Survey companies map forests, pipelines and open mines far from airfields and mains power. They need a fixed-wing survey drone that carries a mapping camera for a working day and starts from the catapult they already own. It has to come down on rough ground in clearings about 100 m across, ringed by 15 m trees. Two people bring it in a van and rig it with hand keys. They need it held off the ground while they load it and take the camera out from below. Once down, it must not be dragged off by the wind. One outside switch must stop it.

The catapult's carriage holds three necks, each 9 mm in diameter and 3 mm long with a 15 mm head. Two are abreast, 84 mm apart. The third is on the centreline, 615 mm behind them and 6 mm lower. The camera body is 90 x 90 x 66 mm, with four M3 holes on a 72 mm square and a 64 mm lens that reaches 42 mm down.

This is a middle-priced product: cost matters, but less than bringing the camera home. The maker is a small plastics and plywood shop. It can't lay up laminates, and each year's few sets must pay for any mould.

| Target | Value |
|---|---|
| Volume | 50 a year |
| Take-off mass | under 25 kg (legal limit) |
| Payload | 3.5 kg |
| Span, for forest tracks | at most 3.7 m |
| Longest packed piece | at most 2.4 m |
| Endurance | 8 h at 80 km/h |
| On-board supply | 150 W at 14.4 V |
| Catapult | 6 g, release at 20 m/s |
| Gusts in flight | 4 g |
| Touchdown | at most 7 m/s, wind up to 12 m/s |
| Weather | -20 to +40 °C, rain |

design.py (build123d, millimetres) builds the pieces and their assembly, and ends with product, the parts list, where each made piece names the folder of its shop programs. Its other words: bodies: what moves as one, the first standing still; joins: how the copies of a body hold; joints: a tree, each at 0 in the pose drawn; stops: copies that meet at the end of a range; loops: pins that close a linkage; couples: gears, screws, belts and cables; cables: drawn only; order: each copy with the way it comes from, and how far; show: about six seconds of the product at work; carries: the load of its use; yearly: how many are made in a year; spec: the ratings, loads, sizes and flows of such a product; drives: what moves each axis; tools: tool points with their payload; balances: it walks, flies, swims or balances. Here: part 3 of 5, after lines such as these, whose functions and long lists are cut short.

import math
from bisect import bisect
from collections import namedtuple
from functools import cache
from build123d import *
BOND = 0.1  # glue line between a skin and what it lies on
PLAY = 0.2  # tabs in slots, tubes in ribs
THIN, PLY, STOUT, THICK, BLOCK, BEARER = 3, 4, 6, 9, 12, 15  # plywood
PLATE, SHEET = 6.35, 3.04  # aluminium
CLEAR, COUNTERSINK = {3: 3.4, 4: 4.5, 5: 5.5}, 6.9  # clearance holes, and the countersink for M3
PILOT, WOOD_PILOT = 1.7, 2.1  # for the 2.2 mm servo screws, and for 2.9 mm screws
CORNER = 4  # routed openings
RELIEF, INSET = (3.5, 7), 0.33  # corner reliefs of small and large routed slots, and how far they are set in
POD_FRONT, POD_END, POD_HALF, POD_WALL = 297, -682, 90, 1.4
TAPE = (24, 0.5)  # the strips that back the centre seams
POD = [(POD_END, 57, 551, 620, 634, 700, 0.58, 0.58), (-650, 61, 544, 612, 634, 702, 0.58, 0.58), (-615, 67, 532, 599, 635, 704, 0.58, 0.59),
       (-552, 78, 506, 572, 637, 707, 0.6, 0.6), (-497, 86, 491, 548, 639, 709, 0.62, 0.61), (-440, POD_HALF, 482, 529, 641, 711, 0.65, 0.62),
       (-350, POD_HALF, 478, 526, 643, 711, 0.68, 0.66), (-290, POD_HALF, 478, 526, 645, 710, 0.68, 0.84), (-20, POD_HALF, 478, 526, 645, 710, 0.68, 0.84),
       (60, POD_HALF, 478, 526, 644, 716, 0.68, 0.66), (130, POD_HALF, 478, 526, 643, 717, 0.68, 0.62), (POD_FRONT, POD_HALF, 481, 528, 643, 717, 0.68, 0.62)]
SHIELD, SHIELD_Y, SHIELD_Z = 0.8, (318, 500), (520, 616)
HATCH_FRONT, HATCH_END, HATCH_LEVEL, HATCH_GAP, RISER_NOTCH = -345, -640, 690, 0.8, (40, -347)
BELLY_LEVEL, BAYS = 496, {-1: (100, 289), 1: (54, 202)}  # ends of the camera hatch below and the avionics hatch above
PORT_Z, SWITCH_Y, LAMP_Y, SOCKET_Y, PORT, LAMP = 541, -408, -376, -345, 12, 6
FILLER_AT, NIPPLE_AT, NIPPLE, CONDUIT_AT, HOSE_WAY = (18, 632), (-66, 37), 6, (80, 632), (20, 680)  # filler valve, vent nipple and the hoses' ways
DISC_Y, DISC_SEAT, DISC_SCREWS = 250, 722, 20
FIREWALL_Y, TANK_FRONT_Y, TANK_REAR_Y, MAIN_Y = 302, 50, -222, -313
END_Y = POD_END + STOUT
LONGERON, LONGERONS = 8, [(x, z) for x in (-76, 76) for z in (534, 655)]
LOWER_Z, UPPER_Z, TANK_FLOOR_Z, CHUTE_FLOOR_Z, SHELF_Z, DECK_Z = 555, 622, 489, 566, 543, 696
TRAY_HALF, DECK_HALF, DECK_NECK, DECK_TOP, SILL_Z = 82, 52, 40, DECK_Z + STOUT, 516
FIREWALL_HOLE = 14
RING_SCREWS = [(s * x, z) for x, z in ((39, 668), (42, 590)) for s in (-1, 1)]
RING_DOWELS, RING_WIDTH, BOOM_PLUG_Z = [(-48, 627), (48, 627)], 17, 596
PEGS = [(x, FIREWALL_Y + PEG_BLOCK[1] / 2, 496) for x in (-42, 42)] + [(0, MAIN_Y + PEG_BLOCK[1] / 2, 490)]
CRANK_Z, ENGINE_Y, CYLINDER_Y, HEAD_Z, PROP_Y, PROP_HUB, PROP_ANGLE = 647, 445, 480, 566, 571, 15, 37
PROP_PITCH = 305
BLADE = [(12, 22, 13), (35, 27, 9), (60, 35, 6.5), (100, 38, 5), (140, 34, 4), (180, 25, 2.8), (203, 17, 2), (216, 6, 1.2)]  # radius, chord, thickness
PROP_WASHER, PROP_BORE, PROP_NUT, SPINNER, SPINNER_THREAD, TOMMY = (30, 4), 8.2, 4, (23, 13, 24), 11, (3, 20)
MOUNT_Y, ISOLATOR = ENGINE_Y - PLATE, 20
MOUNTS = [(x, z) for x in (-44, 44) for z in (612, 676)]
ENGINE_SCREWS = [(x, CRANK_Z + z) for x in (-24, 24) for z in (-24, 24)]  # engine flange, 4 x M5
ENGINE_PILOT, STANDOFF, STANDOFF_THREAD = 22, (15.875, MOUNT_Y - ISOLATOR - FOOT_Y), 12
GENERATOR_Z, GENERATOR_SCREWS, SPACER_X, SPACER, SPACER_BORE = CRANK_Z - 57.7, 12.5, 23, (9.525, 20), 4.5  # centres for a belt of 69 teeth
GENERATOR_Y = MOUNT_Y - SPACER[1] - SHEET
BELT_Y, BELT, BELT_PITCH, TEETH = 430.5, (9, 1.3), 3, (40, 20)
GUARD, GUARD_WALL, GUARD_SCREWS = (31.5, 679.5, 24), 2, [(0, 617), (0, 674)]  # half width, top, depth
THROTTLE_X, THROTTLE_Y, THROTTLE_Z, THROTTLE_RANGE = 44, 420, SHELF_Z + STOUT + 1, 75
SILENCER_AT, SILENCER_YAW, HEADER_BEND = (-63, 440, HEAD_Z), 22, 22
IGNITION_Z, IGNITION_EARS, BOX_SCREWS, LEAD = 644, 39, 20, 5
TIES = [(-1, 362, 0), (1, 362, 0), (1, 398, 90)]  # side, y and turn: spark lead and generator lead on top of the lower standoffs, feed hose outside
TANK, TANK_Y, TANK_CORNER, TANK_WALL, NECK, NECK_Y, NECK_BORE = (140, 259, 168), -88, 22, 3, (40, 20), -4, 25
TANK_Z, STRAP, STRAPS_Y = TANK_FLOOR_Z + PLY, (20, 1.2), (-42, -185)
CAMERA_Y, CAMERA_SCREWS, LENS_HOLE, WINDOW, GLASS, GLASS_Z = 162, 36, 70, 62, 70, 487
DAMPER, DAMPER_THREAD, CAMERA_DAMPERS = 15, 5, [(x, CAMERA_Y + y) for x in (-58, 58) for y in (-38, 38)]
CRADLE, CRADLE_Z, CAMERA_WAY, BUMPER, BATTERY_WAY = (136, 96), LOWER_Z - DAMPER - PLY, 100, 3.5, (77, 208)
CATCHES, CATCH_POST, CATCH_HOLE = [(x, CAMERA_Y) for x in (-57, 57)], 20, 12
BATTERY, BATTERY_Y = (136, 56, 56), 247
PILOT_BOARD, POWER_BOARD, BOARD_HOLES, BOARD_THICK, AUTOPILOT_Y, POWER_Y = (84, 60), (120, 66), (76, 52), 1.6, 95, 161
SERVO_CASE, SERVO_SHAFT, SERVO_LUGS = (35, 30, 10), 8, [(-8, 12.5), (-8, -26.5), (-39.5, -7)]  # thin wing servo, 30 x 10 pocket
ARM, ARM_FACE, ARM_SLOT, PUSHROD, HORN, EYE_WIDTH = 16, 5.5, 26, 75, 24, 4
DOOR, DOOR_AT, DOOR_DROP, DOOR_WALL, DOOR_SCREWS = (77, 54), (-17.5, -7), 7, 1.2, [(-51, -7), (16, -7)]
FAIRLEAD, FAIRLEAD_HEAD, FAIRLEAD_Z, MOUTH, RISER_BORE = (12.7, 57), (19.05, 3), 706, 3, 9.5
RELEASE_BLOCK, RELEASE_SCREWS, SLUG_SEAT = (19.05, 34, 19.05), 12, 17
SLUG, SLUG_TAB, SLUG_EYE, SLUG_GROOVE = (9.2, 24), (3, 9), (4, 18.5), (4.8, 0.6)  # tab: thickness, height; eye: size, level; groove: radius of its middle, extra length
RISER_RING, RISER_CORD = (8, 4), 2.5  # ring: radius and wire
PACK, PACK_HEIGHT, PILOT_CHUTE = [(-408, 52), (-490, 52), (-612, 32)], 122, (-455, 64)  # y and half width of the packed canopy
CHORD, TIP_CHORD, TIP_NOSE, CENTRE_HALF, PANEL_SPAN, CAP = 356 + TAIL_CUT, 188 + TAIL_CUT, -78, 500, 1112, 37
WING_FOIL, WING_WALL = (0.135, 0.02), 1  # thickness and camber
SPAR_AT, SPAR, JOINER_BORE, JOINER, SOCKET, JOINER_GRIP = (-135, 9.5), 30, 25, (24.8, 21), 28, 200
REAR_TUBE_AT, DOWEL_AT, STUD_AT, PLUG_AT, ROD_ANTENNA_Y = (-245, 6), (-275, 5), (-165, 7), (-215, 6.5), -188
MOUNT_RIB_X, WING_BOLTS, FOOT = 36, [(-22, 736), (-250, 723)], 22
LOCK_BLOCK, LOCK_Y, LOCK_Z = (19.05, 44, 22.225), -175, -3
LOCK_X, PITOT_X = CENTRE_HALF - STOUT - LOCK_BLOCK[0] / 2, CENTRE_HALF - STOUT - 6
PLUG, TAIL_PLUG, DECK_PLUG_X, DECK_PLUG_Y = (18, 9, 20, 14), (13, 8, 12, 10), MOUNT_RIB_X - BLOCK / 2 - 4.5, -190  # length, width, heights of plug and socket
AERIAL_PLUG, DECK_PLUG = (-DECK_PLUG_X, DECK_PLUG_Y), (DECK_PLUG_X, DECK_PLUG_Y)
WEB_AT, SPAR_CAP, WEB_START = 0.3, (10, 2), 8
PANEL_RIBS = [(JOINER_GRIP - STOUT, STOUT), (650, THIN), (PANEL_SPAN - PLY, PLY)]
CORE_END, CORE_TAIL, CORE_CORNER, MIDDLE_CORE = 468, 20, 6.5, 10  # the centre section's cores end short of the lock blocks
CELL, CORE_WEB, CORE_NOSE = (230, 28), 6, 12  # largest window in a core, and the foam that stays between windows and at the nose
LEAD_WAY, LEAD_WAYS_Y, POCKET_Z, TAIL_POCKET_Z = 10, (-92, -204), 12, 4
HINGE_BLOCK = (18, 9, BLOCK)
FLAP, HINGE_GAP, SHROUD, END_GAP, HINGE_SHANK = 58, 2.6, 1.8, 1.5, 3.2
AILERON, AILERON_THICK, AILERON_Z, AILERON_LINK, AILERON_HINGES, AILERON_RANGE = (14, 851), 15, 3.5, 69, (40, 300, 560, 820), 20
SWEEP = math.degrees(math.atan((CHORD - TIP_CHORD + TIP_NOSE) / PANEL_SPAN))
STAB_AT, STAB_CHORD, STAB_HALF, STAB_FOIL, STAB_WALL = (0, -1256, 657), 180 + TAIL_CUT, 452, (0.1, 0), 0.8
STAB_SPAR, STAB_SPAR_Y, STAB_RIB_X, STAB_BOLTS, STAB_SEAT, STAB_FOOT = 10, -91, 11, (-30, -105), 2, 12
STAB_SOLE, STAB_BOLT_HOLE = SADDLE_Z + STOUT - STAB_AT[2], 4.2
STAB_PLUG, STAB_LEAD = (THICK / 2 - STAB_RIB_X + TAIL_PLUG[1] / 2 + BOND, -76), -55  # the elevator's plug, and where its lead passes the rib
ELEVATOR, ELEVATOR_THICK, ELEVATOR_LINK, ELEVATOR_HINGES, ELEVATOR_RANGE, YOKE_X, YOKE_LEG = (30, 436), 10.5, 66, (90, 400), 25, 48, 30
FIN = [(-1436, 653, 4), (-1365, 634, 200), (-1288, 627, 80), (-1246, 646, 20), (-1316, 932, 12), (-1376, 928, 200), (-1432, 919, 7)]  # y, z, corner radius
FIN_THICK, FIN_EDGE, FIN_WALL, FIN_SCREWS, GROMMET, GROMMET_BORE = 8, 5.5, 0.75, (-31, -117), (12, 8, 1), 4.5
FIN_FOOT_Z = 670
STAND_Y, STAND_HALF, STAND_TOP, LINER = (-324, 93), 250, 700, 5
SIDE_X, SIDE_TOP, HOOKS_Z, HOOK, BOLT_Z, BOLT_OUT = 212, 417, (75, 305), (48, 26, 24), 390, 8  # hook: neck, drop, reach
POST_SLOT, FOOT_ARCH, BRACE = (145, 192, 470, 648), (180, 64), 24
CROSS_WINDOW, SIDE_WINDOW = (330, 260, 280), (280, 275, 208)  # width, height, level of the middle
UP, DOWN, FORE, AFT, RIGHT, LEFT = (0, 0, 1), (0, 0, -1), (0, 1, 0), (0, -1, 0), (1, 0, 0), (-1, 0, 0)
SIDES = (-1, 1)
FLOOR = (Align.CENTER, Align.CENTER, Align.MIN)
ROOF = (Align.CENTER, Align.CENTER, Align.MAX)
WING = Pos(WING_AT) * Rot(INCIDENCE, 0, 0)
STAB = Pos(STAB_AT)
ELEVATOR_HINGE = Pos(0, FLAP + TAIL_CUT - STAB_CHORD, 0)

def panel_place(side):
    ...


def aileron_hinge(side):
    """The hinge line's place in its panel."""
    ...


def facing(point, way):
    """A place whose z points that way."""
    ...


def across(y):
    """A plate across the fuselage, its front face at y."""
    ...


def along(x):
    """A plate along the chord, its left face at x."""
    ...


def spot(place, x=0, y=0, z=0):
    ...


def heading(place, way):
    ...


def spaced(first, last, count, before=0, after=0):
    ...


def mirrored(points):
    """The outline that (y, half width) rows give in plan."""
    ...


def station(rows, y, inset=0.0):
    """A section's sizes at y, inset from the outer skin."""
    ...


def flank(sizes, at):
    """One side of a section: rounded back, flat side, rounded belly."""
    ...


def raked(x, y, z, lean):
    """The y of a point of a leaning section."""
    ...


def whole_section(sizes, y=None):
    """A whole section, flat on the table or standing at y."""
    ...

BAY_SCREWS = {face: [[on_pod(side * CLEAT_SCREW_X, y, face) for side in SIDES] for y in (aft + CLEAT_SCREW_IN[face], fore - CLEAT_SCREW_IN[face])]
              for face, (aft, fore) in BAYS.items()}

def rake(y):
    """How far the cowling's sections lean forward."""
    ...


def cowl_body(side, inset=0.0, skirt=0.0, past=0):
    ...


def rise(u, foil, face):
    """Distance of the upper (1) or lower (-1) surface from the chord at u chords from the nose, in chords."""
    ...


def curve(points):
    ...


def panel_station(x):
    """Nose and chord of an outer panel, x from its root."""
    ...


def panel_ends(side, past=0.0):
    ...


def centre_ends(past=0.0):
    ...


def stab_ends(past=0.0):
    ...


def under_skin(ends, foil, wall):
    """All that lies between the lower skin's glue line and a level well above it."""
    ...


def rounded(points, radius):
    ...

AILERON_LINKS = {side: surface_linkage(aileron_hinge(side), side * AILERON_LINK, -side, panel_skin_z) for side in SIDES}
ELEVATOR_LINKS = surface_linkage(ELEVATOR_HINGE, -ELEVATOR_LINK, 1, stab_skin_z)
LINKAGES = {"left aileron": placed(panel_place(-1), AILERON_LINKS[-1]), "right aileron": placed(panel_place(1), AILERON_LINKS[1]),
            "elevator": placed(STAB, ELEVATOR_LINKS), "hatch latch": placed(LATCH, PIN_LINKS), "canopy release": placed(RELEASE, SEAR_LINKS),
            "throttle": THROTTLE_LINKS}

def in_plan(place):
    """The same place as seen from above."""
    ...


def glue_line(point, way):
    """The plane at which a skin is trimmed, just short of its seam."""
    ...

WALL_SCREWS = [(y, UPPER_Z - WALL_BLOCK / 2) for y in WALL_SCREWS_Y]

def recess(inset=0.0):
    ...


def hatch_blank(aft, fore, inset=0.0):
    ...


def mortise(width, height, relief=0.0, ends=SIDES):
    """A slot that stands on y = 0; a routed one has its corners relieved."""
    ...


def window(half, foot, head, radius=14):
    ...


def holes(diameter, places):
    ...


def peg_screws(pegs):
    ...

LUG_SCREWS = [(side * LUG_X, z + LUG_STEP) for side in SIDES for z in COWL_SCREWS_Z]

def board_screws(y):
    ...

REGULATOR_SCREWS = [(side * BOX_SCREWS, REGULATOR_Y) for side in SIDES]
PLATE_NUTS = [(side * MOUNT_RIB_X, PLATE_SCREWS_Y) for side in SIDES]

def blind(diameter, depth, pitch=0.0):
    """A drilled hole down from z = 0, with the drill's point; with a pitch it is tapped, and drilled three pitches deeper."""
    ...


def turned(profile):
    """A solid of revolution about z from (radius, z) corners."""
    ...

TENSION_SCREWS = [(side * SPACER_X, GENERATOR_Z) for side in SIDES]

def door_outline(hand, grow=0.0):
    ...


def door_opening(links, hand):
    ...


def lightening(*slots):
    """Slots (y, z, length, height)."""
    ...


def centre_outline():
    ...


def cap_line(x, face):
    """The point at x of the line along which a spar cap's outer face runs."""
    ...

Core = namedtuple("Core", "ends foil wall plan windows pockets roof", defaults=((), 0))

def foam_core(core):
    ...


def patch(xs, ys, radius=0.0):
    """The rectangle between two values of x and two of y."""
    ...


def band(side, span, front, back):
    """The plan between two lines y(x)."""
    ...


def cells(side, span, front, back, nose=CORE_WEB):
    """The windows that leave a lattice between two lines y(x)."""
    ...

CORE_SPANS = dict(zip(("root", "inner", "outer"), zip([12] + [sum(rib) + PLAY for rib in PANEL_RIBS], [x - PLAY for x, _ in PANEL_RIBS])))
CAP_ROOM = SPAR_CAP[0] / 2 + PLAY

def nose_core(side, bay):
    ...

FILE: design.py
def rear_core(side, bay):
    """It ends short of the hinge blocks. In the root bay it begins behind the joiner socket, and is hollow over plug and servo."""
    def front(x):
        return SPAR_AT[0] - SOCKET / 2 - PLAY if bay == "root" else cap_line(x, 1).Y - CAP_ROOM

    def blocks(x):
        return aileron_hinge(1).position.Y + x * math.tan(math.radians(SWEEP)) + ahead

    def tail(x):
        return panel_station(x)[0] - panel_station(x)[1] + CORE_TAIL

    (first, last), ahead, step = CORE_SPANS[bay], HINGE_GAP + PLY + HINGE_BLOCK[2] + 2 * PLAY, AILERON[1] + END_GAP + 0.5
    with BuildSketch() as plan:
        add(band(side, (first, last), front, tail))
        add(in_plan(aileron_hinge(side)) * patch((-side * FLAP, side * step), (ahead, -2 * FLAP), CORE_CORNER), mode=Mode.SUBTRACT)
    if bay != "root":
        windows = cells(side, (first, min(last, step + CORE_WEB)), front, blocks) + (cells(side, (step, last), front, tail) if last > step else [])
        return Core(panel_ends(side), WING_FOIL, WING_WALL, plan.sketch, windows)
    door = door_opening(AILERON_LINKS[side], -side).bounding_box()
    end, fore = max(door.max.X, -door.min.X) + 7, door.max.Y + 6
    windows = cells(side, (first, end + CORE_WEB), front, lambda x: fore) + cells(side, (end, last), front, blocks)
    return Core(panel_ends(side), WING_FOIL, WING_WALL, plan.sketch, windows, [patch((0, side * end), (door.min.Y - 6, fore), CORE_CORNER)], POCKET_Z)


def make_left_root_nose_core():
    return foam_core(nose_core(-1, "root"))


def make_left_root_rear_core():
    return foam_core(rear_core(-1, "root"))


def make_left_inner_nose_core():
    return foam_core(nose_core(-1, "inner"))


def make_left_inner_rear_core():
    return foam_core(rear_core(-1, "inner"))


def make_left_outer_nose_core():
    return foam_core(nose_core(-1, "outer"))


def make_left_outer_rear_core():
    return foam_core(rear_core(-1, "outer"))


def make_right_root_nose_core():
    return foam_core(nose_core(1, "root"))


def make_right_root_rear_core():
    return foam_core(rear_core(1, "root"))


def make_right_inner_nose_core():
    return foam_core(nose_core(1, "inner"))


def make_right_inner_rear_core():
    return foam_core(rear_core(1, "inner"))


def make_right_outer_nose_core():
    return foam_core(nose_core(1, "outer"))


def make_right_outer_rear_core():
    return foam_core(rear_core(1, "outer"))


CORE_START = MOUNT_RIB_X + BLOCK / 2 + PLAY
CORE_HALF = (CORE_END - CORE_START) / 2


def centre_core(front, back, ways, web, nose=CORE_WEB):
    """About its own middle; the grooves in its underside take leads and rear spar, and a web that begins at y = web keeps the lattice clear of them."""
    span = (-CORE_HALF, CORE_HALF)
    windows = cells(1, span, lambda x: front, lambda x: web, nose) + cells(1, span, lambda x: web, lambda x: back, 0)
    grooves = [patch((-CORE_HALF - 10, CORE_HALF + 10), (y - LEAD_WAY / 2, y + LEAD_WAY / 2), CORNER) for y in ways]
    return Core(centre_ends(), WING_FOIL, WING_WALL, band(1, span, lambda x: front, lambda x: back), windows, grooves, POCKET_Z)


def centre_nose_core():
    return centre_core(0, SPAR_AT[0] + SPAR / 2 + PLAY, LEAD_WAYS_Y[:1], LEAD_WAYS_Y[0] + LEAD_WAY / 2 + 1, CORE_NOSE)


def centre_rear_core():
    return centre_core(SPAR_AT[0] - SPAR / 2 - PLAY, CORE_TAIL - CHORD, (LEAD_WAYS_Y[1], REAR_TUBE_AT[0]), REAR_TUBE_AT[0] - LEAD_WAY / 2 - 1 - CORE_WEB)


def make_centre_nose_core():
    return foam_core(centre_nose_core())


def make_centre_rear_core():
    return foam_core(centre_rear_core())


def make_middle_core():
    """Between the mount ribs, behind the spar."""
    with BuildPart() as core:
        with BuildSketch():
            add(centre_outline())
            split(bisect_by=Plane((SPAR_AT[0] - SPAR / 2 - PLAY, 0, 0), z_dir=LEFT))
            add([holes(LONGERON + 2, [REAR_TUBE_AT]), lightening((LEAD_WAYS_Y[1], 7, 48, 16))], mode=Mode.SUBTRACT)
        extrude(amount=MIDDLE_CORE)
    return core.part


def stabiliser_core(side):
    """The left one is hollow over the servo and its lead."""
    first, last, back = STAB_RIB_X + THICK / 2 + PLAY, STAB_HALF - BLOCK - PLAY, STAB_SPAR_Y + STAB_SPAR / 2 + PLAY
    door, lines = door_opening(ELEVATOR_LINKS, 1).bounding_box(), (lambda x: 0, lambda x: back)
    end = 6 - door.min.X if side < 0 else first
    pockets = [patch((0, -end), (back - 10, door.max.Y + 6), CORE_CORNER)] * (side < 0)
    return Core(stab_ends(), STAB_FOIL, STAB_WALL, band(side, (first, last), *lines), cells(side, (end, last), *lines, CORE_NOSE), pockets, TAIL_POCKET_Z)


def make_left_stabiliser_core():
    return foam_core(stabiliser_core(-1))


def make_right_stabiliser_core():
    return foam_core(stabiliser_core(1))


# ---------------------------------------------------------------- control surfaces and fins

HORN_TAB, HORN_SLOT, HINGE_DEPTH = 22, 3.2, 18


def flap_section(thickness):
    """(y, z) behind the hinge line: a flat for the hinges, two bevels and a wedge."""
    upper = [(-HINGE_GAP, 2.4), (-6, thickness / 2), (-FLAP, 0.7)]
    return upper + [(y, -z) for y, z in upper[::-1]]


def control_surface(span, thickness, drillings, horn=None):
    with BuildPart() as flap:
        with BuildSketch(along(span[0])):
            Polygon(*flap_section(thickness), align=None)
        extrude(amount=span[1] - span[0], dir=RIGHT)
        for x, depth in drillings:
            with Locations(facing((x, -HINGE_GAP, 0), FORE)):
                add(blind(HINGE_SHANK + BOND, depth), mode=Mode.SUBTRACT)
        if horn:
            with BuildSketch():
                with Locations((horn + SHEET / 2, 0)):
                    SlotCenterToCenter(2 * HORN_TAB, HORN_SLOT, 90)
            extrude(amount=thickness, both=True, mode=Mode.SUBTRACT)
    return flap.part


AILERON_HOLES = [(x, HINGE_DEPTH) for x in AILERON_HINGES]
ELEVATOR_HOLES = [(x, HINGE_DEPTH) for x in ELEVATOR_HINGES] + [(YOKE_X, YOKE_LEG - 1)]


def make_aileron():
    return control_surface(AILERON, AILERON_THICK, AILERON_HOLES, AILERON_LINK)


def make_left_elevator():
    return control_surface(ELEVATOR, ELEVATOR_THICK, ELEVATOR_HOLES, ELEVATOR_LINK)


def make_right_elevator():
    return control_surface(ELEVATOR, ELEVATOR_THICK, ELEVATOR_HOLES)


YOKE_WIRE, YOKE_BEND, YOKE_AHEAD = 3, 4, 0.9


def make_elevator_yoke():  # joins the two halves
    with BuildPart() as yoke:
        with BuildLine() as path:
            FilletPolyline((-YOKE_X, -YOKE_LEG), (-YOKE_X, YOKE_AHEAD), (YOKE_X, YOKE_AHEAD), (YOKE_X, -YOKE_LEG), radius=YOKE_BEND)
        with BuildSketch(facing((-YOKE_X, -YOKE_LEG, 0), FORE)):
            Circle(YOKE_WIRE / 2)
        sweep(path=path.wire())
    return yoke.part


def make_control_horn():
    with BuildPart() as horn:
        with BuildSketch():
            Polygon((-4, 3), (-HORN_TAB, 3), (-HORN_TAB, -6), (-3, -HORN - 3.3), (3, -HORN + 3.3), (-7.5, -10), (-4, -3), align=None)
            with Locations((0, -HORN)):
                Circle(4.5)
                Circle(1.5, mode=Mode.SUBTRACT)
        extrude(amount=SHEET)
    return horn.part


def servo_door(hand):  # the servo comes out with it
    with BuildPart() as door:
        with BuildSketch(Plane.XY.offset(-DOOR_DROP)):
            add(door_outline(hand))
            add(holes(2.4, [(hand * x, y) for x, y in DOOR_SCREWS]), mode=Mode.SUBTRACT)
            with Locations((hand * (ARM_FACE - 1.5), 0)):
                RectangleRounded(5, ARM_SLOT, 1, mode=Mode.SUBTRACT)
        extrude(amount=DOOR_WALL)
        with Locations(*[(hand * x, y, -1) for x, y in SERVO_LUGS]):
            Cylinder(3, DOOR_DROP - 1.5, align=ROOF)
            Cylinder(PILOT / 2, DOOR_DROP - 2, align=ROOF, mode=Mode.SUBTRACT)
    return door.part


def make_servo_door():
    return servo_door(1)


def make_right_servo_door():
    return servo_door(-1)


def door_frame(links, hand, room):  # bonded inside the lower skin
    with BuildPart() as frame:
        with BuildSketch(Plane.XY.offset(1)):
            add(door_outline(hand, 4))
            with Locations((hand * DOOR_AT[0], DOOR_AT[1])):
                RectangleRounded(DOOR[0] - 19, DOOR[1] - 6, 3, mode=Mode.SUBTRACT)
            add(holes(PILOT, [(hand * x, y) for x, y in DOOR_SCREWS]), mode=Mode.SUBTRACT)
        extrude(amount=-12)
        extrude(Pos(0, 0, DOOR_WALL - DOOR_DROP) * door_outline(hand, 0.5), 8, dir=DOWN, mode=Mode.SUBTRACT)
        add(links.base.inverse() * room, mode=Mode.INTERSECT)
    return frame.part


def make_left_door_frame():
    return door_frame(AILERON_LINKS[-1], 1, under_skin(panel_ends(-1), WING_FOIL, WING_WALL))


def make_right_door_frame():
    return door_frame(AILERON_LINKS[1], -1, under_skin(panel_ends(1), WING_FOIL, WING_WALL))


def make_tail_door_frame():
    return door_frame(ELEVATOR_LINKS, 1, under_skin(stab_ends(), STAB_FOIL, STAB_WALL))


def fin_outline(inset):
    with BuildSketch() as outline:
        Polygon(*[(y, z) for y, z, _ in FIN], align=None)
        for y, z, radius in FIN:
            fillet(outline.vertices().sort_by_distance((y, z, 0))[0], max(radius, FIN_EDGE + 1))
        if inset:
            offset(amount=-inset)
    return outline.sketch


def fin_body(face, inset=0.0, skirt=0.0):
    """Half a fin, lying flat: a plate with a rounded rim."""
    top, root = FIN_THICK / 2 - inset, -FIN_THICK
    with BuildPart() as body:
        extrude(Pos(0, 0, face * root) * fin_outline(inset), top - root, dir=(0, 0, face))
        fillet(body.faces().sort_by(Axis((0, 0, 0), (0, 0, face)))[-1].edges(), FIN_EDGE - inset)
        split(bisect_by=Plane((0, 0, -face * skirt), z_dir=(0, 0, face)))
    return body.part


FIN_HOLES = [(STAB_AT[1] + y, STAB_AT[2]) for y in FIN_SCREWS]


def fin_half(face):
    with BuildPart() as half:
        add(fin_body(face))
        add(fin_body(face, FIN_WALL, 1), mode=Mode.SUBTRACT)
        extrude(holes(GROMMET[1] + PLAY, FIN_HOLES), FIN_THICK, both=True, mode=Mode.SUBTRACT)
        split(bisect_by=glue_line((0, 0, 0), (0, 0, face)))
    return half.part


def make_fin_left_skin():
    return fin_half(-1)


def make_fin_right_skin():
    return fin_half(1)


FIN_CORE = FIN_THICK - 2 * FIN_WALL


def fin_filling(keep, cuts=()):
    with BuildPart() as filling:
        with BuildSketch():
            add(fin_outline(FIN_EDGE))
            split(bisect_by=Plane((0, FIN_FOOT_Z, 0), z_dir=FORE), keep=keep)
            for cut in cuts:
                add(cut, mode=Mode.SUBTRACT)
        extrude(amount=FIN_CORE)
    return filling.part


def make_fin_core():
    return fin_filling(Keep.TOP)


def make_fin_foot():  # it bears on the stabiliser's end
    (fore, level), (aft, _) = FIN_HOLES
    return fin_filling(Keep.BOTTOM, [holes(GROMMET[1] + PLAY, FIN_HOLES), lightening(((fore + aft) / 2, level - 5, 56, 16))])


def make_fin_grommet():
    flange, body, rim = GROMMET
    with BuildPart() as grommet:
        Cylinder(body / 2, FIN_THICK, align=FLOOR)
        with Locations((0, 0, FIN_THICK)):
            Cylinder(flange / 2, rim, align=FLOOR)
        Cylinder(GROMMET_BORE / 2, FIN_THICK + rim, align=FLOOR, mode=Mode.SUBTRACT)
    return grommet.part

# ---------------------------------------------------------------- stand


def braced(width, height, level, middle=0.0):
    """Four triangular windows that leave a cross between them."""
    with BuildSketch() as windows:
        with Locations((middle, level)):
            Rectangle(width, height)
            for side in SIDES:
                Rectangle(2 * width, BRACE, rotation=side * math.degrees(math.atan(height / width)), mode=Mode.SUBTRACT)
        fillet(windows.vertices(), 10)
    return windows.sketch


def cradle_outline(grow):
    """The pod's belly, with upright sides."""
    w, belly, foot, _, _, below, above = station(POD, STAND_Y[1], -grow)
    face = Face(whole_section((w, belly, foot, STAND_TOP + 20, STAND_TOP + 80, below, above)))
    return face if face.normal_at().Z > 0 else -face


def stand_outline(grow):
    """A cradle plate, grown over its liner."""
    with BuildSketch() as outline:
        Rectangle(2 * STAND_HALF, STAND_TOP + grow, align=(Align.CENTER, Align.MIN))
        add(cradle_outline(LINER - grow), mode=Mode.SUBTRACT)
        corners = outline.vertices().group_by(Axis.Y)[-1].sort_by(Axis.X)
        fillet(corners[1:3], 16 + grow)
        fillet(outline.vertices().group_by(Axis.Y)[-1].filter_by(lambda v: abs(v.X) > STAND_HALF - 1), 14)
    return outline.sketch


def make_cradle_plate():
    inner, outer, foot, head = POST_SLOT
    with BuildPart() as plate:
        with BuildSketch():
            add(stand_outline(0))
            add([braced(*CROSS_WINDOW), window(FOOT_ARCH[0], -30, FOOT_ARCH[1])], mode=Mode.SUBTRACT)
            for side in SIDES:
                add(rounded([(side * inner, foot), (side * outer, foot), (side * outer, head - 30), (side * (inner + 20), head), (side * inner, head)], 12), mode=Mode.SUBTRACT)
                with Locations(*[(side * SIDE_X, z) for z in HOOKS_Z]):
                    add(mortise(THICK + 2 * PLAY, HOOK[0] + 2 * HOOK[1] - 4, RELIEF[1]), mode=Mode.SUBTRACT)
            add(holes(7, [(side * (SIDE_X + THICK / 2 + BOLT_OUT), BOLT_Z) for side in SIDES]), mode=Mode.SUBTRACT)
        extrude(amount=THICK)
    return plate.part


def make_cradle_liner():
    with BuildPart() as liner:
        with BuildSketch():
            add(stand_outline(LINER))
            add(stand_outline(0), mode=Mode.SUBTRACT)
            Rectangle(2 * STAND_HALF - 30, 2 * STAND_TOP + 20, mode=Mode.INTERSECT)
        extrude(amount=8)
    return liner.part


SIDE_ENDS = [(STAND_Y[0] + THICK / 2, -1), (STAND_Y[1] - THICK / 2, 1)]
BOLT_SCREWS = [(y - way * back, BOLT_Z + dz) for y, way in SIDE_ENDS for back in (14, 34) for dz in (-10, 10)]


def make_side_plate():
    neck, drop, reach = HOOK
    with BuildPart() as plate:
        with BuildSketch():
            Polygon((SIDE_ENDS[0][0], 0), (SIDE_ENDS[1][0], 0), (SIDE_ENDS[1][0], SIDE_TOP), (SIDE_ENDS[0][0], SIDE_TOP), align=None)
            for y, way in SIDE_ENDS:
                for z in HOOKS_Z:
                    inner, outer = y + way * (THICK + PLAY), y + way * (THICK + reach)
                    add(rounded([(inner, z - drop), (outer, z - drop), (outer, z + neck), (inner, z + neck)], 6))
                    with Locations((y + way * (THICK + 6) / 2, z + neck / 2)):
                        Rectangle(THICK + 6, neck)
                    with Locations(Location(((y + inner) / 2, z, 0), 180)):
                        add(mortise(THICK + PLAY, drop, RELIEF[1], (-1,)), mode=Mode.SUBTRACT)
                    with Locations((y + way * INSET * RELIEF[1], z + neck + INSET * RELIEF[1])):
                        Circle(RELIEF[1] / 2, mode=Mode.SUBTRACT)
            add(braced(*SIDE_WINDOW, sum(STAND_Y) / 2), mode=Mode.SUBTRACT)
            add(holes(WOOD_PILOT, BOLT_SCREWS), mode=Mode.SUBTRACT)
        extrude(amount=THICK)
    return plate.part


# ---------------------------------------------------------------- standard parts


def screw(diameter, length, head, height, crown, key):
    with BuildPart() as part:
        tip = 0.12 * diameter
        add(turned([(0, -length), (diameter / 2 - tip, -length), (diameter / 2, tip - length), (diameter / 2, 0), (head / 2, 0), *crown, (0, height)]))
        with BuildSketch(Plane.XY.offset(height)):
            RegularPolygon(key / 2, 6, major_radius=False)
        extrude(amount=-0.55 * height, mode=Mode.SUBTRACT)
    return part.part


@cache
def cap_screw(diameter, length):
    head, key = {3: (5.5, 2.5), 4: (7, 3), 5: (8.5, 4)}[diameter]
    return screw(diameter, length, head, diameter, [(head / 2, 0.9 * diameter), (0.45 * head, diameter)], key)


@cache
def button_screw(diameter, length):
    head, height = 1.9 * diameter, 0.55 * diameter
    return screw(diameter, length, head, height, [(head / 2, 0.15 * height), (0.45 * head, 0.4 * height), (0.22 * head, height)], {3: 2, 4: 2.5}[diameter])


def countersunk_screw(diameter, length):
    head, tip = 2.24 * diameter, 0.12 * diameter
    with BuildPart() as part:
        add(turned([(0, -length), (diameter / 2 - tip, -length), (diameter / 2, tip - length), (diameter / 2, (diameter - head) / 2), (head / 2, 0), (0, 0)]))
        with BuildSketch():
            RegularPolygon(diameter / 3, 6, major_radius=False)
        extrude(amount=-0.44 * diameter, mode=Mode.SUBTRACT)
    return part.part


def e_clip(groove, outside, thickness):
    with BuildPart() as clip:
        with BuildSketch():
            Circle(outside / 2)
            Circle(groove / 2, mode=Mode.SUBTRACT)
            Rectangle(outside, 0.85 * groove, align=(Align.MIN, Align.CENTER), mode=Mode.SUBTRACT)
        extrude(amount=thickness)
    return clip.part


@cache
def tapping_screw(diameter, length):
    head, height = 1.9 * diameter, 0.83 * diameter
    with BuildPart() as part:
        add(turned([(0, -length), (0.1 * diameter, -length), (diameter / 2, 0.8 * diameter - length), (diameter / 2, 0), (head / 2, 0), (head / 2, 0.58 * height),
                    (head / 3, height), (0, height)]))
        with Locations((0, 0, height), Location((0, 0, height), 90)):
            Box(head / 2, head / 9, height, mode=Mode.SUBTRACT)
    return part.part


def sleeve(outside, bore, length):
    with BuildPart() as part:
        Cylinder(outside / 2, length, align=FLOOR)
        Cylinder(bore / 2, length, align=FLOOR, mode=Mode.SUBTRACT)
    return part.part


def hexagon(flats, bore, height):
    with BuildPart() as part:
        with BuildSketch():
            RegularPolygon(flats / 2, 6, major_radius=False)
            Circle(bore / 2, mode=Mode.SUBTRACT)
        extrude(amount=height)
    return part.part


def dowel(diameter, length):
    with BuildPart() as part:
        Cylinder(diameter / 2, length, align=FLOOR)
        chamfer(part.edges().filter_by(GeomType.CIRCLE), diameter / 10)
    return part.part


def tee_nut(thread, length, flange):
    return turned([(thread / 2, -1), (flange / 2, -1), (flange / 2, 0), (thread / 2 + 0.75, 0), (thread / 2 + 0.75, length), (thread / 2, length)])


def threaded_insert(thread, length):
    return turned([(thread / 2, -length), (thread / 2 + 0.5, -length), (thread / 2 + 0.5, 0), (thread / 2, 0)])


def eye_bolt(thread, length, collar):
    with BuildPart() as eye:
        Cylinder(thread / 2, length, align=ROOF)
        Cylinder(collar / 2, 2.5, align=FLOOR)
        with Locations((0, 0, 1.8 * thread + 2)):
            Torus(1.8 * thread, 0.42 * thread, rotation=(0, 90, 0))
    return eye.part


def link_screw():
    shoulder = EYE_WIDTH + 2 * PLAY
    with BuildPart() as part:
        add(turned([(0, -3), (1.5, -3), (1.5, 0), (1.98, 0), (1.98, shoulder), (3.25, shoulder), (3.25, shoulder + 2.5), (0, shoulder + 2.5)]))
        with BuildSketch(Plane.XY.offset(shoulder + 2.5)):
            RegularPolygon(1, 6, major_radius=False)
        extrude(amount=-1.8, mode=Mode.SUBTRACT)
    return part.part


def pushrod():
    with BuildPart() as rod:
        with Locations((0, PUSHROD / 2, 0)):
            Cylinder(1.5, PUSHROD, rotation=(90, 0, 0))
        with Locations((0, 9, 0), (0, PUSHROD - 9, 0)):
            Cylinder(1.95, 16, rotation=(90, 0, 0))
        with Locations((0, 0, 0), (0, PUSHROD, 0)):
            Cylinder(3.75, EYE_WIDTH, rotation=(0, 90, 0))
            Cylinder(2.02, EYE_WIDTH, rotation=(0, 90, 0), mode=Mode.SUBTRACT)
    return rod.part


def servo_case():
    depth, length, thickness = SERVO_CASE
    with BuildPart() as case:
        with Locations((0, SERVO_SHAFT, 0)):
            Box(depth, length, thickness, align=(Align.MAX, Align.MAX, Align.CENTER))
        fillet(case.edges().filter_by(Axis.X), 1.5)
        with BuildSketch(Plane.XY.offset(-1)):
            for (x, y), turn in zip(SERVO_LUGS, (90, -90, 180)):
                with Locations(Location((x, y, 0), turn)):
                    Circle(3)
                    Rectangle(6, 6, align=(Align.MAX, Align.CENTER))
                    Circle(1.2, mode=Mode.SUBTRACT)
        extrude(amount=2)
        add(along(0) * turned([(0, 0), (2.53, 0), (2.53, -6), (3.6, -6), (3.6, -8.2), (0, -8.2)]), mode=Mode.SUBTRACT)
    return case.part


def lever(face):
    """An arm that hangs from the x axis, 3 thick behind its face, tapped for a link screw."""
    with BuildPart() as arm:
        with BuildSketch(along(face - 3)):
            Circle(4.5)
            Polygon((-3.2, -ARM), (3.2, -ARM), (4.4, 0), (-4.4, 0), align=None)
            with Locations((0, -ARM)):
                Circle(3.2)
                Circle(1.5, mode=Mode.SUBTRACT)
        extrude(amount=3)
    return arm.part


def servo_output():
    with BuildPart() as output:
        add(along(0) * turned([(0, 3), (4, 3), (4, 0.1), (2.5, 0.1), (2.5, -6.1), (3.5, -6.1), (3.5, -8.1), (0, -8.1)]))
        add(lever(ARM_FACE))
    return output.part


def hinge_fork():
    with BuildPart() as fork:
        with Locations((0, 8.5, 0)):
            Cylinder(HINGE_SHANK / 2, 13, rotation=(90, 0, 0))
        with Locations((0, 1.3, 0)):
            Box(5, 2.6, 3.2)
        Cylinder(2, 5, rotation=(0, 90, 0))
        Cylinder(2.25, 2.1, rotation=(0, 90, 0), mode=Mode.SUBTRACT)
        Cylinder(0.6, 5, rotation=(0, 90, 0))
    return fork.part


def hinge_tongue():
    with BuildPart() as tongue:
        with Locations((0, -HINGE_GAP - 8, 0)):
            Cylinder(HINGE_SHANK / 2, 16, rotation=(90, 0, 0))
        with Locations((0, -1.6, 0)):
            Box(1.9, 3.2, 2)
        Cylinder(2, 1.9, rotation=(0, 90, 0))
        Cylinder(0.64, 1.9, rotation=(0, 90, 0), mode=Mode.SUBTRACT)
    return tongue.part


def keyed(length, width):
    with BuildSketch() as outline:
        Rectangle(length, width)
        chamfer(outline.vertices().group_by(Axis.Y)[-1], 2)
    return outline.sketch


def plug(size=PLUG):
    length, width, height, _ = size
    with BuildPart() as part:
        Box(length, width, height, align=ROOF)
        extrude(keyed(length - 3.5, width - 3.5), 6, dir=UP)
    return part.part


def socket(size=PLUG):
    length, width, _, height = size
    with BuildPart() as part:
        Box(length, width, height, align=FLOOR)
        extrude(keyed(length - 2.9, width - 2.9), 6.5, dir=UP, mode=Mode.SUBTRACT)
    return part.part


def joiner():
    with BuildPart() as part:
        add(sleeve(*JOINER, 2 * JOINER_GRIP))
        chamfer(part.edges().filter_by(GeomType.CIRCLE).group_by(SortBy.RADIUS)[-1], 1)
    return part.part


def seam_strip(rows, wall, face, aft, fore, openings=None):
    """It lies inside the back (1) or belly (-1), across the seam."""
    def edge(y, inset):
        side = flank(station(rows, y, inset), Vector)[1 - face]
        half = [side.position_at((1 - face) / 2 + face * along_skin / side.length) for along_skin in spaced(0, TAPE[0] / 2, 4)]
        return [Vector(way * p.X, raked(TAPE[0] / 4, y, p.Y, rake(y)), p.Y) for way, points in ((-1, half[:0:-1]), (1, half)) for p in points]

    sections = [edge(y, wall + 1.5 * BOND) + edge(y, wall + 1.5 * BOND + TAPE[1])[::-1] for y in spaced(aft, fore, round((fore - aft) / 15))]
    with BuildPart() as strip:
        add(Solid.make_loft([Wire.make_polygon(corners) for corners in sections]))
        if openings:
            extrude(Pos(0, 0, BELLY_LEVEL + 20) * openings, 50, dir=DOWN, mode=Mode.SUBTRACT)
    return strip.part


def heat_shield():
    """It lines the cowling beside header and silencer, and is turned over the recess's edge."""
    inside = cowl_body(-1, POD_WALL + BOND + SHIELD, 1, 1)
    with BuildPart() as lining:
        extrude(along(-45) * (patch(SHIELD_Y, SHIELD_Z, 10) - recess(BOND + SHIELD)), 60, dir=LEFT)
        add(cowl_body(-1, POD_WALL + BOND, 1, 1), mode=Mode.INTERSECT)
        with BuildPart():
            extrude(along(-45) * ((recess(BOND) - recess(BOND + SHIELD)) & patch(SHIELD_Y, SHIELD_Z)), 60, dir=LEFT)
            add(cowl_body(-1), mode=Mode.INTERSECT)
        add(inside, mode=Mode.SUBTRACT)
    return lining.part


# ---------------------------------------------------------------- bought units

CRANK = facing((0, 0, CRANK_Z), FORE)
SILENCER_WAY = Vector(-math.sin(math.radians(SILENCER_YAW)), -math.cos(math.radians(SILENCER_YAW)), 0)
SILENCER = Plane(SILENCER_AT, x_dir=UP, z_dir=SILENCER_WAY).location
CARB_X = 22


def engine():
    """Inverted four-stroke single with its carburettor and exhaust header."""
    with BuildPart() as part:
        add(CRANK * turned([(6.04, ENGINE_Y - 3), (ENGINE_PILOT / 2 - 0.05, ENGINE_Y - 3), (ENGINE_PILOT / 2 - 0.05, ENGINE_Y), (26, ENGINE_Y), (26, 506), (19, 514),
                            (15, PROP_Y - 8.2), (6.04, PROP_Y - 8.2), (6.04, 502), (21, 502), (21, 493.8), (6.04, 493.8)]))
        with BuildSketch(across(ENGINE_Y + 7)):
            with Locations((0, CRANK_Z)):
                RectangleRounded(60, 60, 6)
                Circle(20, mode=Mode.SUBTRACT)
            add(holes(5, ENGINE_SCREWS), mode=Mode.SUBTRACT)
        extrude(amount=7)
        with Locations((0, CYLINDER_Y, CRANK_Z - 22)):
            Cylinder(21, 46, align=ROOF)
        with Locations(*[(0, CYLINDER_Y, z) for z in spaced(585, 613, 7)]):
            Cylinder(28, 1.6)
        with BuildSketch(*[Pos(0, CYLINDER_Y, z) for z in spaced(548, 578, 6)]):
            RectangleRounded(54, 54, 12)
        extrude(amount=2)
        with BuildSketch(Pos(0, CYLINDER_Y, 549)):
            RectangleRounded(46, 46, 10)
        extrude(amount=30)
        with BuildSketch(*[Pos(side * 12, CYLINDER_Y + 8, 548) for side in SIDES]):
            SlotOverall(52, 16, 90)
        extrude(amount=-20)
        with Locations(*[(side * 9, CYLINDER_Y + 30, 546) for side in SIDES]):
            Cylinder(3, 92, align=FLOOR)
        with Locations((0, CYLINDER_Y - 18, 549)):
            Cylinder(3.5, 24, align=ROOF)
        with Locations(facing((CARB_X, CYLINDER_Y - 12, THROTTLE_Z + 8), AFT)):
            Cylinder(7, 32, align=FLOOR)
        add(facing((CARB_X, THROTTLE_Y, THROTTLE_Z + 4), AFT) * turned([(0, -19), (12, -19), (12, 18), (13, 18), (13, 32), (0, 32)]))
        with Locations(facing((THROTTLE_X - 3.2, THROTTLE_Y, THROTTLE_Z), LEFT)):
            Cylinder(7.5, 24, align=FLOOR)
            add(turned([(0, 0), (4.03, 0), (4.03, 12), (6, 12), (6, 22.2), (0, 22.2)]), mode=Mode.SUBTRACT)
        corner = Vector(SILENCER_AT) + SILENCER_WAY * ((CYLINDER_Y - SILENCER_AT[1]) / SILENCER_WAY.Y)
        with BuildLine() as header:
            FilletPolyline((-20, CYLINDER_Y, HEAD_Z), corner, Vector(SILENCER_AT) + SILENCER_WAY * 8, radius=HEADER_BEND)
        with BuildSketch(facing((-20, CYLINDER_Y, HEAD_Z), LEFT)):
            Circle(6)
            Circle(5, mode=Mode.SUBTRACT)
        sweep(path=header.wire())
    return part.part


STUB, STUB_FLAT, SHAFT, SHAFT_FLAT = 8, 3.4, 5, 2
PROP_FRONT = PROP_Y + PROP_HUB
SPINNER_Y = PROP_FRONT + PROP_WASHER[1] + PROP_NUT


def crankshaft():
    with BuildPart() as shaft:
        add(turned([(0, BELT_Y - 6), (STUB / 2 - 0.01, BELT_Y - 6), (STUB / 2 - 0.01, BELT_Y + 6), (6, BELT_Y + 6), (6, 493.9), (20, 493.9), (20, 501.9), (6, 501.9),
                    (6, PROP_Y - 8), (17, PROP_Y - 8), (17, PROP_Y), (4, PROP_Y), (4, SPINNER_Y + 9), (0, SPINNER_Y + 9)]))
        with Locations((STUB_FLAT + 1, 0, BELT_Y - 1)):
            Box(2, 10, 10, mode=Mode.SUBTRACT)
    return shaft.part


def throttle_barrel():
    with BuildPart() as barrel:
        add(facing((-3.2, 0, 0), LEFT) * turned([(0, -1), (4, -1), (4, 12.1), (5.9, 12.1), (5.9, 22.1), (0, 22.1)]))
        add(lever(0))
    return barrel.part


def silencer():
    with BuildPart() as part:
        add(turned([(6, 0), (9, 0), (9, 7), (13, 8), (22.5, 98), (24.5, 99), (24.5, 108), (22.5, 109), (11, 166), (8, 168), (0, 168),
                    (0, 166), (9.5, 165), (21.3, 108), (21.3, 98), (12, 10), (6, 10)]))
        outward = facing((0, 0, 122), tuple(heading(SILENCER.inverse(), (-0.8, -0.6, 0))))
        with Locations(outward * Pos(0, 0, 20)):
            Cylinder(6.5, 32, align=FLOOR)
        with Locations(outward):
            Cylinder(5.3, 55, align=FLOOR, mode=Mode.SUBTRACT)
    return part.part


def propeller():
    """Two blades of constant pitch, right-handed; the shaft lies along y."""
    sections = []
    for radius, chord, thickness in BLADE:
        angle = min(math.degrees(math.atan(PROP_PITCH / (2 * math.pi * radius))), 0.9 * radius, 33)
        place = Pos(0, PROP_HUB / 2, radius) * Rot(0, 0, angle)
        faces = ([spot(place, chord * (0.5 - u), face * thickness * rise(u, (1, 0), face)) for u in (0, 0.03, 0.12, 0.3, 0.6, 1)] for face in SIDES)
        sections.append(Wire([curve([(p.X, p.Y, p.Z) for p in points]) for points in faces]))
    blade = Solid.make_loft(sections)
    with BuildPart() as part:
        with Locations(facing((0, 0, 0), FORE)):
            Cylinder(18, PROP_HUB, align=FLOOR)
        add([blade, blade.rotate(Axis.Y, 180)])
        with Locations(facing((0, 0, 0), FORE)):
            Cylinder(4.05, PROP_HUB, align=FLOOR, mode=Mode.SUBTRACT)
    return part.part


def pulley_radius(teeth):
    return teeth * BELT_PITCH / math.pi / 2 - 0.38


def pulley(teeth, bore):
    radius, half = pulley_radius(teeth), BELT[0] / 2 + 0.5
    with BuildPart() as part:
        with BuildSketch(Plane.XY.offset(-half)):
            Circle(radius)
            with PolarLocations(radius - 0.3, teeth, 180 / teeth):
                Circle(0.9, mode=Mode.SUBTRACT)
        extrude(amount=2 * half)
        with Locations((0, 0, -half - 0.5), (0, 0, half + 0.5)):
            Cylinder(radius + 2.3, 1)
        Cylinder(bore / 2, 2 * half + 2, mode=Mode.SUBTRACT)
        Cylinder(1.5, radius + 1, rotation=(0, 90, 0), align=FLOOR, mode=Mode.SUBTRACT)
    return part.part


def belt():
    centres = CRANK_Z - GENERATOR_Z
    with BuildPart() as part:
        with BuildSketch():
            for grow, mode in ((BELT[1], Mode.ADD), (0, Mode.SUBTRACT)):
                large, small = (pulley_radius(teeth) + grow for teeth in TEETH)
                sine = (large - small) / centres
                cosine = math.sqrt(1 - sine * sine)
                with BuildLine(mode=Mode.PRIVATE) as loop:
                    a, b = ([(side * r * cosine, y - r * sine) for side in SIDES] for r, y in ((large, 0), (small, -centres)))
                    ThreePointArc(a[0], (0, large), a[1])
                    Line(a[1], b[1])
                    ThreePointArc(b[1], (0, -centres - small), b[0])
                    Line(b[0], a[0])
                make_face(loop.edges(), mode=mode)
        extrude(amount=BELT[0] / 2, both=True)
    return part.part


def generator_stator():
    with BuildPart() as part:
        add(turned([(2.53, 0), (17.5, 0), (17.5, -7), (14, -7), (14, -32), (2.53, -32)]))
        with Locations(*[(side * GENERATOR_SCREWS, 0, 0) for side in SIDES]):
            Cylinder(1.5, 6, align=ROOF, mode=Mode.SUBTRACT)
    return part.part


def generator_rotor():
    end = BELT_Y + 6 - GENERATOR_Y
    with BuildPart() as part:
        add(turned([(0, -36), (15, -36), (17.5, -33), (17.5, -7.5), (14.4, -7.5), (14.4, -32.1), (2.5, -32.1), (2.5, 0.1), (4, 0.1), (4, end - 12), (2.49, end - 12), (2.49, end), (0, end)]))
        with Locations((SHAFT_FLAT + 1, 0, end - 5)):
            Box(2, 10, 10, mode=Mode.SUBTRACT)
    return part.part


def isolator():
    return turned([(0, -10), (2.5, -10), (2.5, 0), (10, 0), (10, 2), (8.5, ISOLATOR / 2), (10, ISOLATOR - 2), (10, ISOLATOR), (2.5, ISOLATOR), (2.5, ISOLATOR - 7), (0, ISOLATOR - 7)])


def damper():
    return turned([(0, DAMPER_THREAD), (1.5, DAMPER_THREAD), (1.5, 0), (5, 0), (5, DAMPER), (1.5, DAMPER), (1.5, DAMPER - DAMPER_THREAD), (0, DAMPER - DAMPER_THREAD)])


def cable_grommet():
    seat = FIREWALL_HOLE / 2
    return turned([(5, -2), (seat + 1.5, -2), (seat + 1.5, 0), (seat, 0), (seat, THICK), (seat + 1.5, THICK), (seat + 1.5, THICK + 2), (5, THICK + 2)])


UNIT_HOLES = [(0, side * BOX_SCREWS) for side in SIDES]
CAMERA_HOLES = [(sx * CAMERA_SCREWS, sy * CAMERA_SCREWS) for sx in SIDES for sy in SIDES]
DISC_HOLES = [(side * DISC_SCREWS, 0) for side in SIDES]


def cased(width, length, height, tapped=UNIT_HOLES):
    """A unit in a case, with M3 holes in its base."""
    with BuildPart() as unit:
        Box(width, length, height, align=FLOOR)
        fillet(unit.edges().filter_by(Axis.Z), 3)
        if tapped:
            with Locations(*tapped):
                Cylinder(1.5, 8, align=FLOOR, mode=Mode.SUBTRACT)
    return unit.part


def ignition_module():
    with BuildPart() as unit:
        add(cased(58, 34, 22, None))
        with BuildSketch():
            SlotCenterToCenter(2 * IGNITION_EARS, 11)
            with GridLocations(2 * IGNITION_EARS, 0, 2, 1):
                Circle(CLEAR[3] / 2, mode=Mode.SUBTRACT)
        extrude(amount=3)
    return unit.part


def regulator():
    with BuildPart() as unit:
        add(cased(90, 86, 43, [(side * BOX_SCREWS, 0) for side in SIDES]))
        with Locations(*[(x, 0, 43) for x in spaced(-36, 36, 10)]):
            Box(5, 86, 12, align=ROOF, mode=Mode.SUBTRACT)
    return unit.part


def camera():
    with BuildPart() as unit:
        add(cased(90, 90, 66, CAMERA_HOLES))
        add(turned([(0, 0), (32, 0), (32, -24), (29, -26), (29, -42), (24, -42), (24, -40), (0, -40)]))
    return unit.part


def disc_antenna():
    with BuildPart() as disc:
        Cylinder(35, 14, align=FLOOR)
        fillet(disc.edges().sort_by(Axis.Z)[-1], 6)
        Cylinder(39, 3, align=FLOOR)
        with Locations(*DISC_HOLES):
            Cylinder(1.5, 5, align=FLOOR, mode=Mode.SUBTRACT)
    return disc.part


SMA, SMA_Z = 6.35, (-9, -15)  # 1/4-36 UNS


def aerial_base():
    """Its lead leaves at the side."""
    return turned([(0, 8), (3, 8), (3, 0), (5, 0), (5, SMA_Z[0] + 1), (SMA / 2, SMA_Z[0] + 1), (SMA / 2, SMA_Z[1]), (0, SMA_Z[1])])


def rod_antenna():
    return turned([(0, SMA_Z[1]), (SMA / 2, SMA_Z[1]), (SMA / 2, SMA_Z[0]), (5, SMA_Z[0]), (5, -20), (3.8, -24), (3.5, -88), (2, -91), (0, -91)])


def pitot_tube():
    with BuildPart() as probe:
        with Locations((0, -25, 0)):
            Box(12, 18, 10)
        add(facing((0, -20, 0), FORE) * turned([(0, 0), (2, 0), (2, 106), (1, 110), (0.5, 110), (0.5, 100), (0, 100)]))
    return probe.part


def panel_fitting(head):
    """A switch or socket for a 12 mm hole; its flange lies on z = 0."""
    return turned([(0, -24), (5.4, -24), (5.4, -11), (PORT / 2, -11), (PORT / 2, 0), *head])


def ground_socket():
    with BuildPart() as part:
        add(panel_fitting([(10, 0), (10, 9), (0, 9)]))
        with BuildSketch():
            RectangleRounded(30, 26, 3)
        extrude(amount=2)
    return part.part


def filler_valve():
    """The tank's hose comes from aft, and the carburettor's leaves forward; the filling probe shuts the second."""
    with BuildPart() as valve:
        add(turned([(0, -15), (5.4, -15), (5.4, -8), (PORT / 2, -8), (PORT / 2, 0), (9, 0), (9, 2), (6, 3), (0, 3)]))
        with Locations((0, 0, -11.5)):
            Cylinder(2, 11.8, rotation=(0, 90, 0))
    return valve.part


def vent_nipple():
    return turned([(1.25, -10), (2, -10), (2, -4), (NIPPLE / 2, -4), (NIPPLE / 2, 0), (5, 0), (5, 1), (2, 2), (2, 7), (1.25, 7)])


def lamp():
    with BuildPart() as part:
        add(turned([(0, -7), (LAMP / 2, -7), (LAMP / 2, 0), (6, 0), (6, 0.8), (3, 2), (0, 2)]))
        with Locations((0, 0, 2)):
            Sphere(2.5)
    return part.part


def tank_stopper():
    depth = TANK[2] + NECK[1] - TANK_WALL - 4
    with BuildPart() as stopper:
        add(turned([(0, 9), (5, 9), (5, 3), (16, 3), (16, 0), (NECK_BORE / 2, 0), (NECK_BORE / 2, -TANK_WALL - 1), (NECK_BORE / 2 + 1, -7), (NECK_BORE / 2, -10), (2, -10),
                    (2, 22 - depth), (7, 22 - depth), (7, -depth), (0, -depth)]))
        with Locations((0, 0, 6)):
            Cylinder(2, 30, rotation=(0, 90, 0))
        for side, x, length in ((1, 0, depth), (-1, -3.5, 10)):  # feed from the clunk, vent into the neck
            with Locations((x, 0, 6)):
                Cylinder(1.25, 15, rotation=(0, 90 * side, 0), align=FLOOR, mode=Mode.SUBTRACT)
            with Locations((x, 0, 7.5)):
                Cylinder(1.25, length + 7.5, align=ROOF, mode=Mode.SUBTRACT)
    return stopper.part


def strap(width, height, radius):
    with BuildPart() as loop:
        with BuildSketch():
            RectangleRounded(width + 2 * STRAP[1], height + 2 * STRAP[1], radius + STRAP[1])
            RectangleRounded(width, height, radius, mode=Mode.SUBTRACT)
        extrude(amount=STRAP[0] / 2, both=True)
    return loop.part


def cable_tie():
    """Round an engine standoff and the lead or hose that lies on it."""
    with BuildPart() as tie:
        with BuildSketch():
            with Locations((0, -STANDOFF[0] / 2 - 2)):
                Rectangle(5, 4)
            with Locations((0, LEAD / 2)):
                SlotCenterToCenter(LEAD, STANDOFF[0] + 2, 90)
                SlotCenterToCenter(LEAD, STANDOFF[0], 90, mode=Mode.SUBTRACT)
        extrude(amount=1.8, both=True)
    return tie.part


def battery():
    with BuildPart() as pack:
        Box(*BATTERY, align=FLOOR)
        fillet(pack.edges().filter_by(Axis.X), 4)
    return pack.part


def parachute():
    """The sprung pilot chute on top presses against the hatch, throws it off and jumps into the airflow."""
    y, diameter = PILOT_CHUTE
    with BuildPart() as pack:
        extrude(Pos(0, 0, CHUTE_FLOOR_Z + PLY) * rounded(mirrored(PACK), 22), PACK_HEIGHT, dir=UP)
        fillet(pack.faces().sort_by(Axis.Z)[-1].edges(), 18)
        with Locations((0, y, CHUTE_FLOOR_Z + PLY + PACK_HEIGHT)):
            Cylinder(diameter / 2, 30, align=FLOOR)
        add(hatch_blank(HATCH_END, HATCH_FRONT, POD_WALL + BOND), mode=Mode.INTERSECT)
    return pack.part


FAIRLEAD_TOP = FAIRLEAD_Z + FAIRLEAD[1]
RING_Z = FAIRLEAD_TOP - MOUTH + math.sqrt((RISER_RING[0] + RISER_RING[1] / 2 + MOUTH) ** 2 - (RISER_BORE / 2 + MOUTH) ** 2)


def riser_ring():
    with BuildPart() as part:
        Torus(RISER_RING[0], RISER_RING[1] / 2, rotation=(0, 90, 0))
    return part.part


SLUG_Z, LOOP_BEND = DECK_Z - SLUG_SEAT, 2
LOOP_Z = SLUG_Z + SLUG_EYE[1] + SLUG_EYE[0] / 2 + math.sqrt(LOOP_BEND ** 2 - (SLUG_TAB[0] / 2) ** 2) - 2 * PLAY


def riser_loop():
    """Spliced through ring and slug."""
    radius = LOOP_BEND + RISER_CORD / 2
    length = RING_Z - RISER_RING[0] - LOOP_Z
    with BuildPart() as loop:
        with BuildSketch(Plane.XZ, mode=Mode.PRIVATE) as centre_line:
            with Locations((0, length / 2)):
                SlotCenterToCenter(length, 2 * radius, 90)
        with BuildSketch(Pos(radius, 0, 0)):
            Circle(RISER_CORD / 2)
        sweep(path=centre_line.sketch.wire())
    return loop.part


def barrel_bolt():
    """Its bolt points along x into the cradle plate at x = 0."""
    with BuildPart() as part:
        with Locations((-24, 0, 0)):
            Box(36, 28, 1.5, align=FLOOR)
            Box(30, 9, BOLT_OUT + 4, align=FLOOR)
            with GridLocations(20, 20, 2, 2):
                Cylinder(1.6, 1.5, align=FLOOR, mode=Mode.SUBTRACT)
            Cylinder(2.5, BOLT_OUT + 12, align=FLOOR)
        with Locations((-2, 0, BOLT_OUT)):
            Cylinder(3, 26, rotation=(0, 90, 0))
    return part.part


# ---------------------------------------------------------------- assembly


def on_frame(points, y, way):
    return [facing((x, y, z), way) for x, z in points]


def on_tray(points, z, way):
    return [facing((x, y, z), way) for x, y in points]


def raised(places, height):
    return [place * Pos(0, 0, height) for place in places]


def rib_place(side, x, thickness):
    return along(x if side > 0 else -x - thickness)


def panel_ribs(number):
    return [panel_place(side) * rib_place(side, *PANEL_RIBS[number]) for side in SIDES]


def flap_place(side):
    """The aileron's own frame: its wedge droops to the wing's trailing edge."""
    return panel_place(side) * aileron_hinge(side) * Rot(math.degrees(math.atan(AILERON_Z / FLAP)), 0, 0)


def hinge_place(side):
    return panel_place(side) * aileron_hinge(side)


def inboard(side, x, at):
    """On the centre section, x from the middle, pointing inboard."""
    return WING * facing((side * x, *at), (-side, 0, 0))


TURNED_OVER, TURNED_ROUND = Rot(0, 180, 0), Rot(0, 0, 180)
TAIL_HINGE = STAB * ELEVATOR_HINGE
GENERATOR = facing((0, GENERATOR_Y, GENERATOR_Z), FORE)
PULLEYS = [facing((0, BELT_Y, CRANK_Z), FORE), facing((0, BELT_Y, GENERATOR_Z), FORE) * Rot(0, 0, 90)]
FINS = [along(side * (STAB_HALF + FIN_THICK / 2)) for side in SIDES]
FIN_SEATS = [facing((side * STAB_HALF, y, z), (side, 0, 0)) for side in SIDES for y, z in FIN_HOLES]
DOORS = [(LINKAGES["left aileron"].base, 1), (LINKAGES["right aileron"].base, -1), (LINKAGES["elevator"].base, 1)]
SERVO_SCREWS = [links.base * facing((hand * x, y, way), (0, 0, way))
                for links, hand, way in zip(LINKAGES.values(), (1, -1, 1, 1, 1, 1), (1, 1, 1, -1, -1, 1)) for x, y in SERVO_LUGS]
PLUGS = [*(inboard(side, CENTRE_HALF, PLUG_AT) for side in SIDES), facing((*DECK_PLUG, DECK_TOP), DOWN) * Rot(0, 0, 90), facing((0, POD_END, BOOM_PLUG_Z), FORE)]
AERIAL_SEAT, TAIL_SEAT = facing((*AERIAL_PLUG, DECK_TOP), DOWN) * Rot(0, 0, 90), STAB * facing((*STAB_PLUG, STAB_SOLE), DOWN) * Rot(0, 0, 90)
AERIALS = [WING * Pos(side * LOCK_X, ROD_ANTENNA_Y, LOCK_Z) for side in SIDES]
FIREWALL_BACK = FIREWALL_Y - THICK
FRAME_SEATS = on_frame(LUG_SCREWS, FIREWALL_BACK, AFT) + on_frame(RING_SCREWS, END_Y, FORE)
PEG_SEATS = on_frame(peg_screws(PEGS[:2]), FIREWALL_BACK, AFT) + on_frame(peg_screws(PEGS[2:]), MAIN_Y - 2 * STOUT, AFT)
STANDOFF_SEATS = on_frame(MOUNTS, FIREWALL_BACK - SHEET, AFT)
TIE_SEATS = [facing((MOUNTS[1 + side][0], y, MOUNTS[0][1]), AFT) * Rot(0, 0, -turn) for side, y, turn in TIES]
CATCH_TOPS, CATCH_FEET = on_tray(CATCHES, LOWER_Z + PLY, UP), on_tray(CATCHES, LOWER_Z - 0.8 - CATCH_POST, DOWN)
WALL_SEATS = [facing((POD_HALF, y, z), RIGHT) for y, z in WALL_SCREWS]
WING_SEATS = [facing((side * MOUNT_RIB_X, y, seat), UP) for y, seat in WING_BOLTS for side in SIDES]
GENERATOR_SEATS, GUARD_SEATS = on_frame(TENSION_SCREWS, GENERATOR_Y, AFT), on_frame(GUARD_SCREWS, MOUNT_Y - GUARD[2], AFT)
PLATE_SEATS = on_tray(PLATE_NUTS, DECK_TOP, UP)

TRAY_SCREWS = (on_tray(CAMERA_DAMPERS, LOWER_Z + PLY, UP) + on_tray([(x, CAMERA_Y + y) for x, y in CAMERA_HOLES], CRADLE_Z, DOWN) + on_tray(CAMERA_DAMPERS, CRADLE_Z, DOWN)
               + on_tray(board_screws(AUTOPILOT_Y) + board_screws(POWER_Y) + REGULATOR_SCREWS, UPPER_Z, DOWN))
HATCH_SEATS = sum(BAY_SCREWS[-1] + BAY_SCREWS[1], [])
PORTS = [facing((POD_HALF, y, z), RIGHT) for y, z in ((SWITCH_Y, PORT_Z), (SOCKET_Y, PORT_Z), FILLER_AT)]
BOLTS = [Plane((side * (SIDE_X + THICK / 2), y, BOLT_Z), x_dir=(0, way, 0), z_dir=(side, 0, 0)).location for side in SIDES for y, way in SIDE_ENDS]
HINGES = ([(hinge_place(side) * Pos(side * x, 0, 0), flap_place(side) * Pos(side * x, 0, 0)) for side in SIDES for x in AILERON_HINGES]
          + [(TAIL_HINGE * Pos(side * x, 0, 0),) * 2 for side in SIDES for x in ELEVATOR_HINGES])
HORNS = [hinge_place(side) * rib_place(side, AILERON_LINK, SHEET) for side in SIDES] + [TAIL_HINGE * rib_place(-1, ELEVATOR_LINK, SHEET)]


def copies(places, piece):
    return [place * piece for place in places]


def spar_cap():
    with BuildPart() as strip:
        Box(PANEL_SPAN - WEB_START - 1.5, *SPAR_CAP, align=(Align.MIN, Align.CENTER, Align.MIN))
    return strip.part
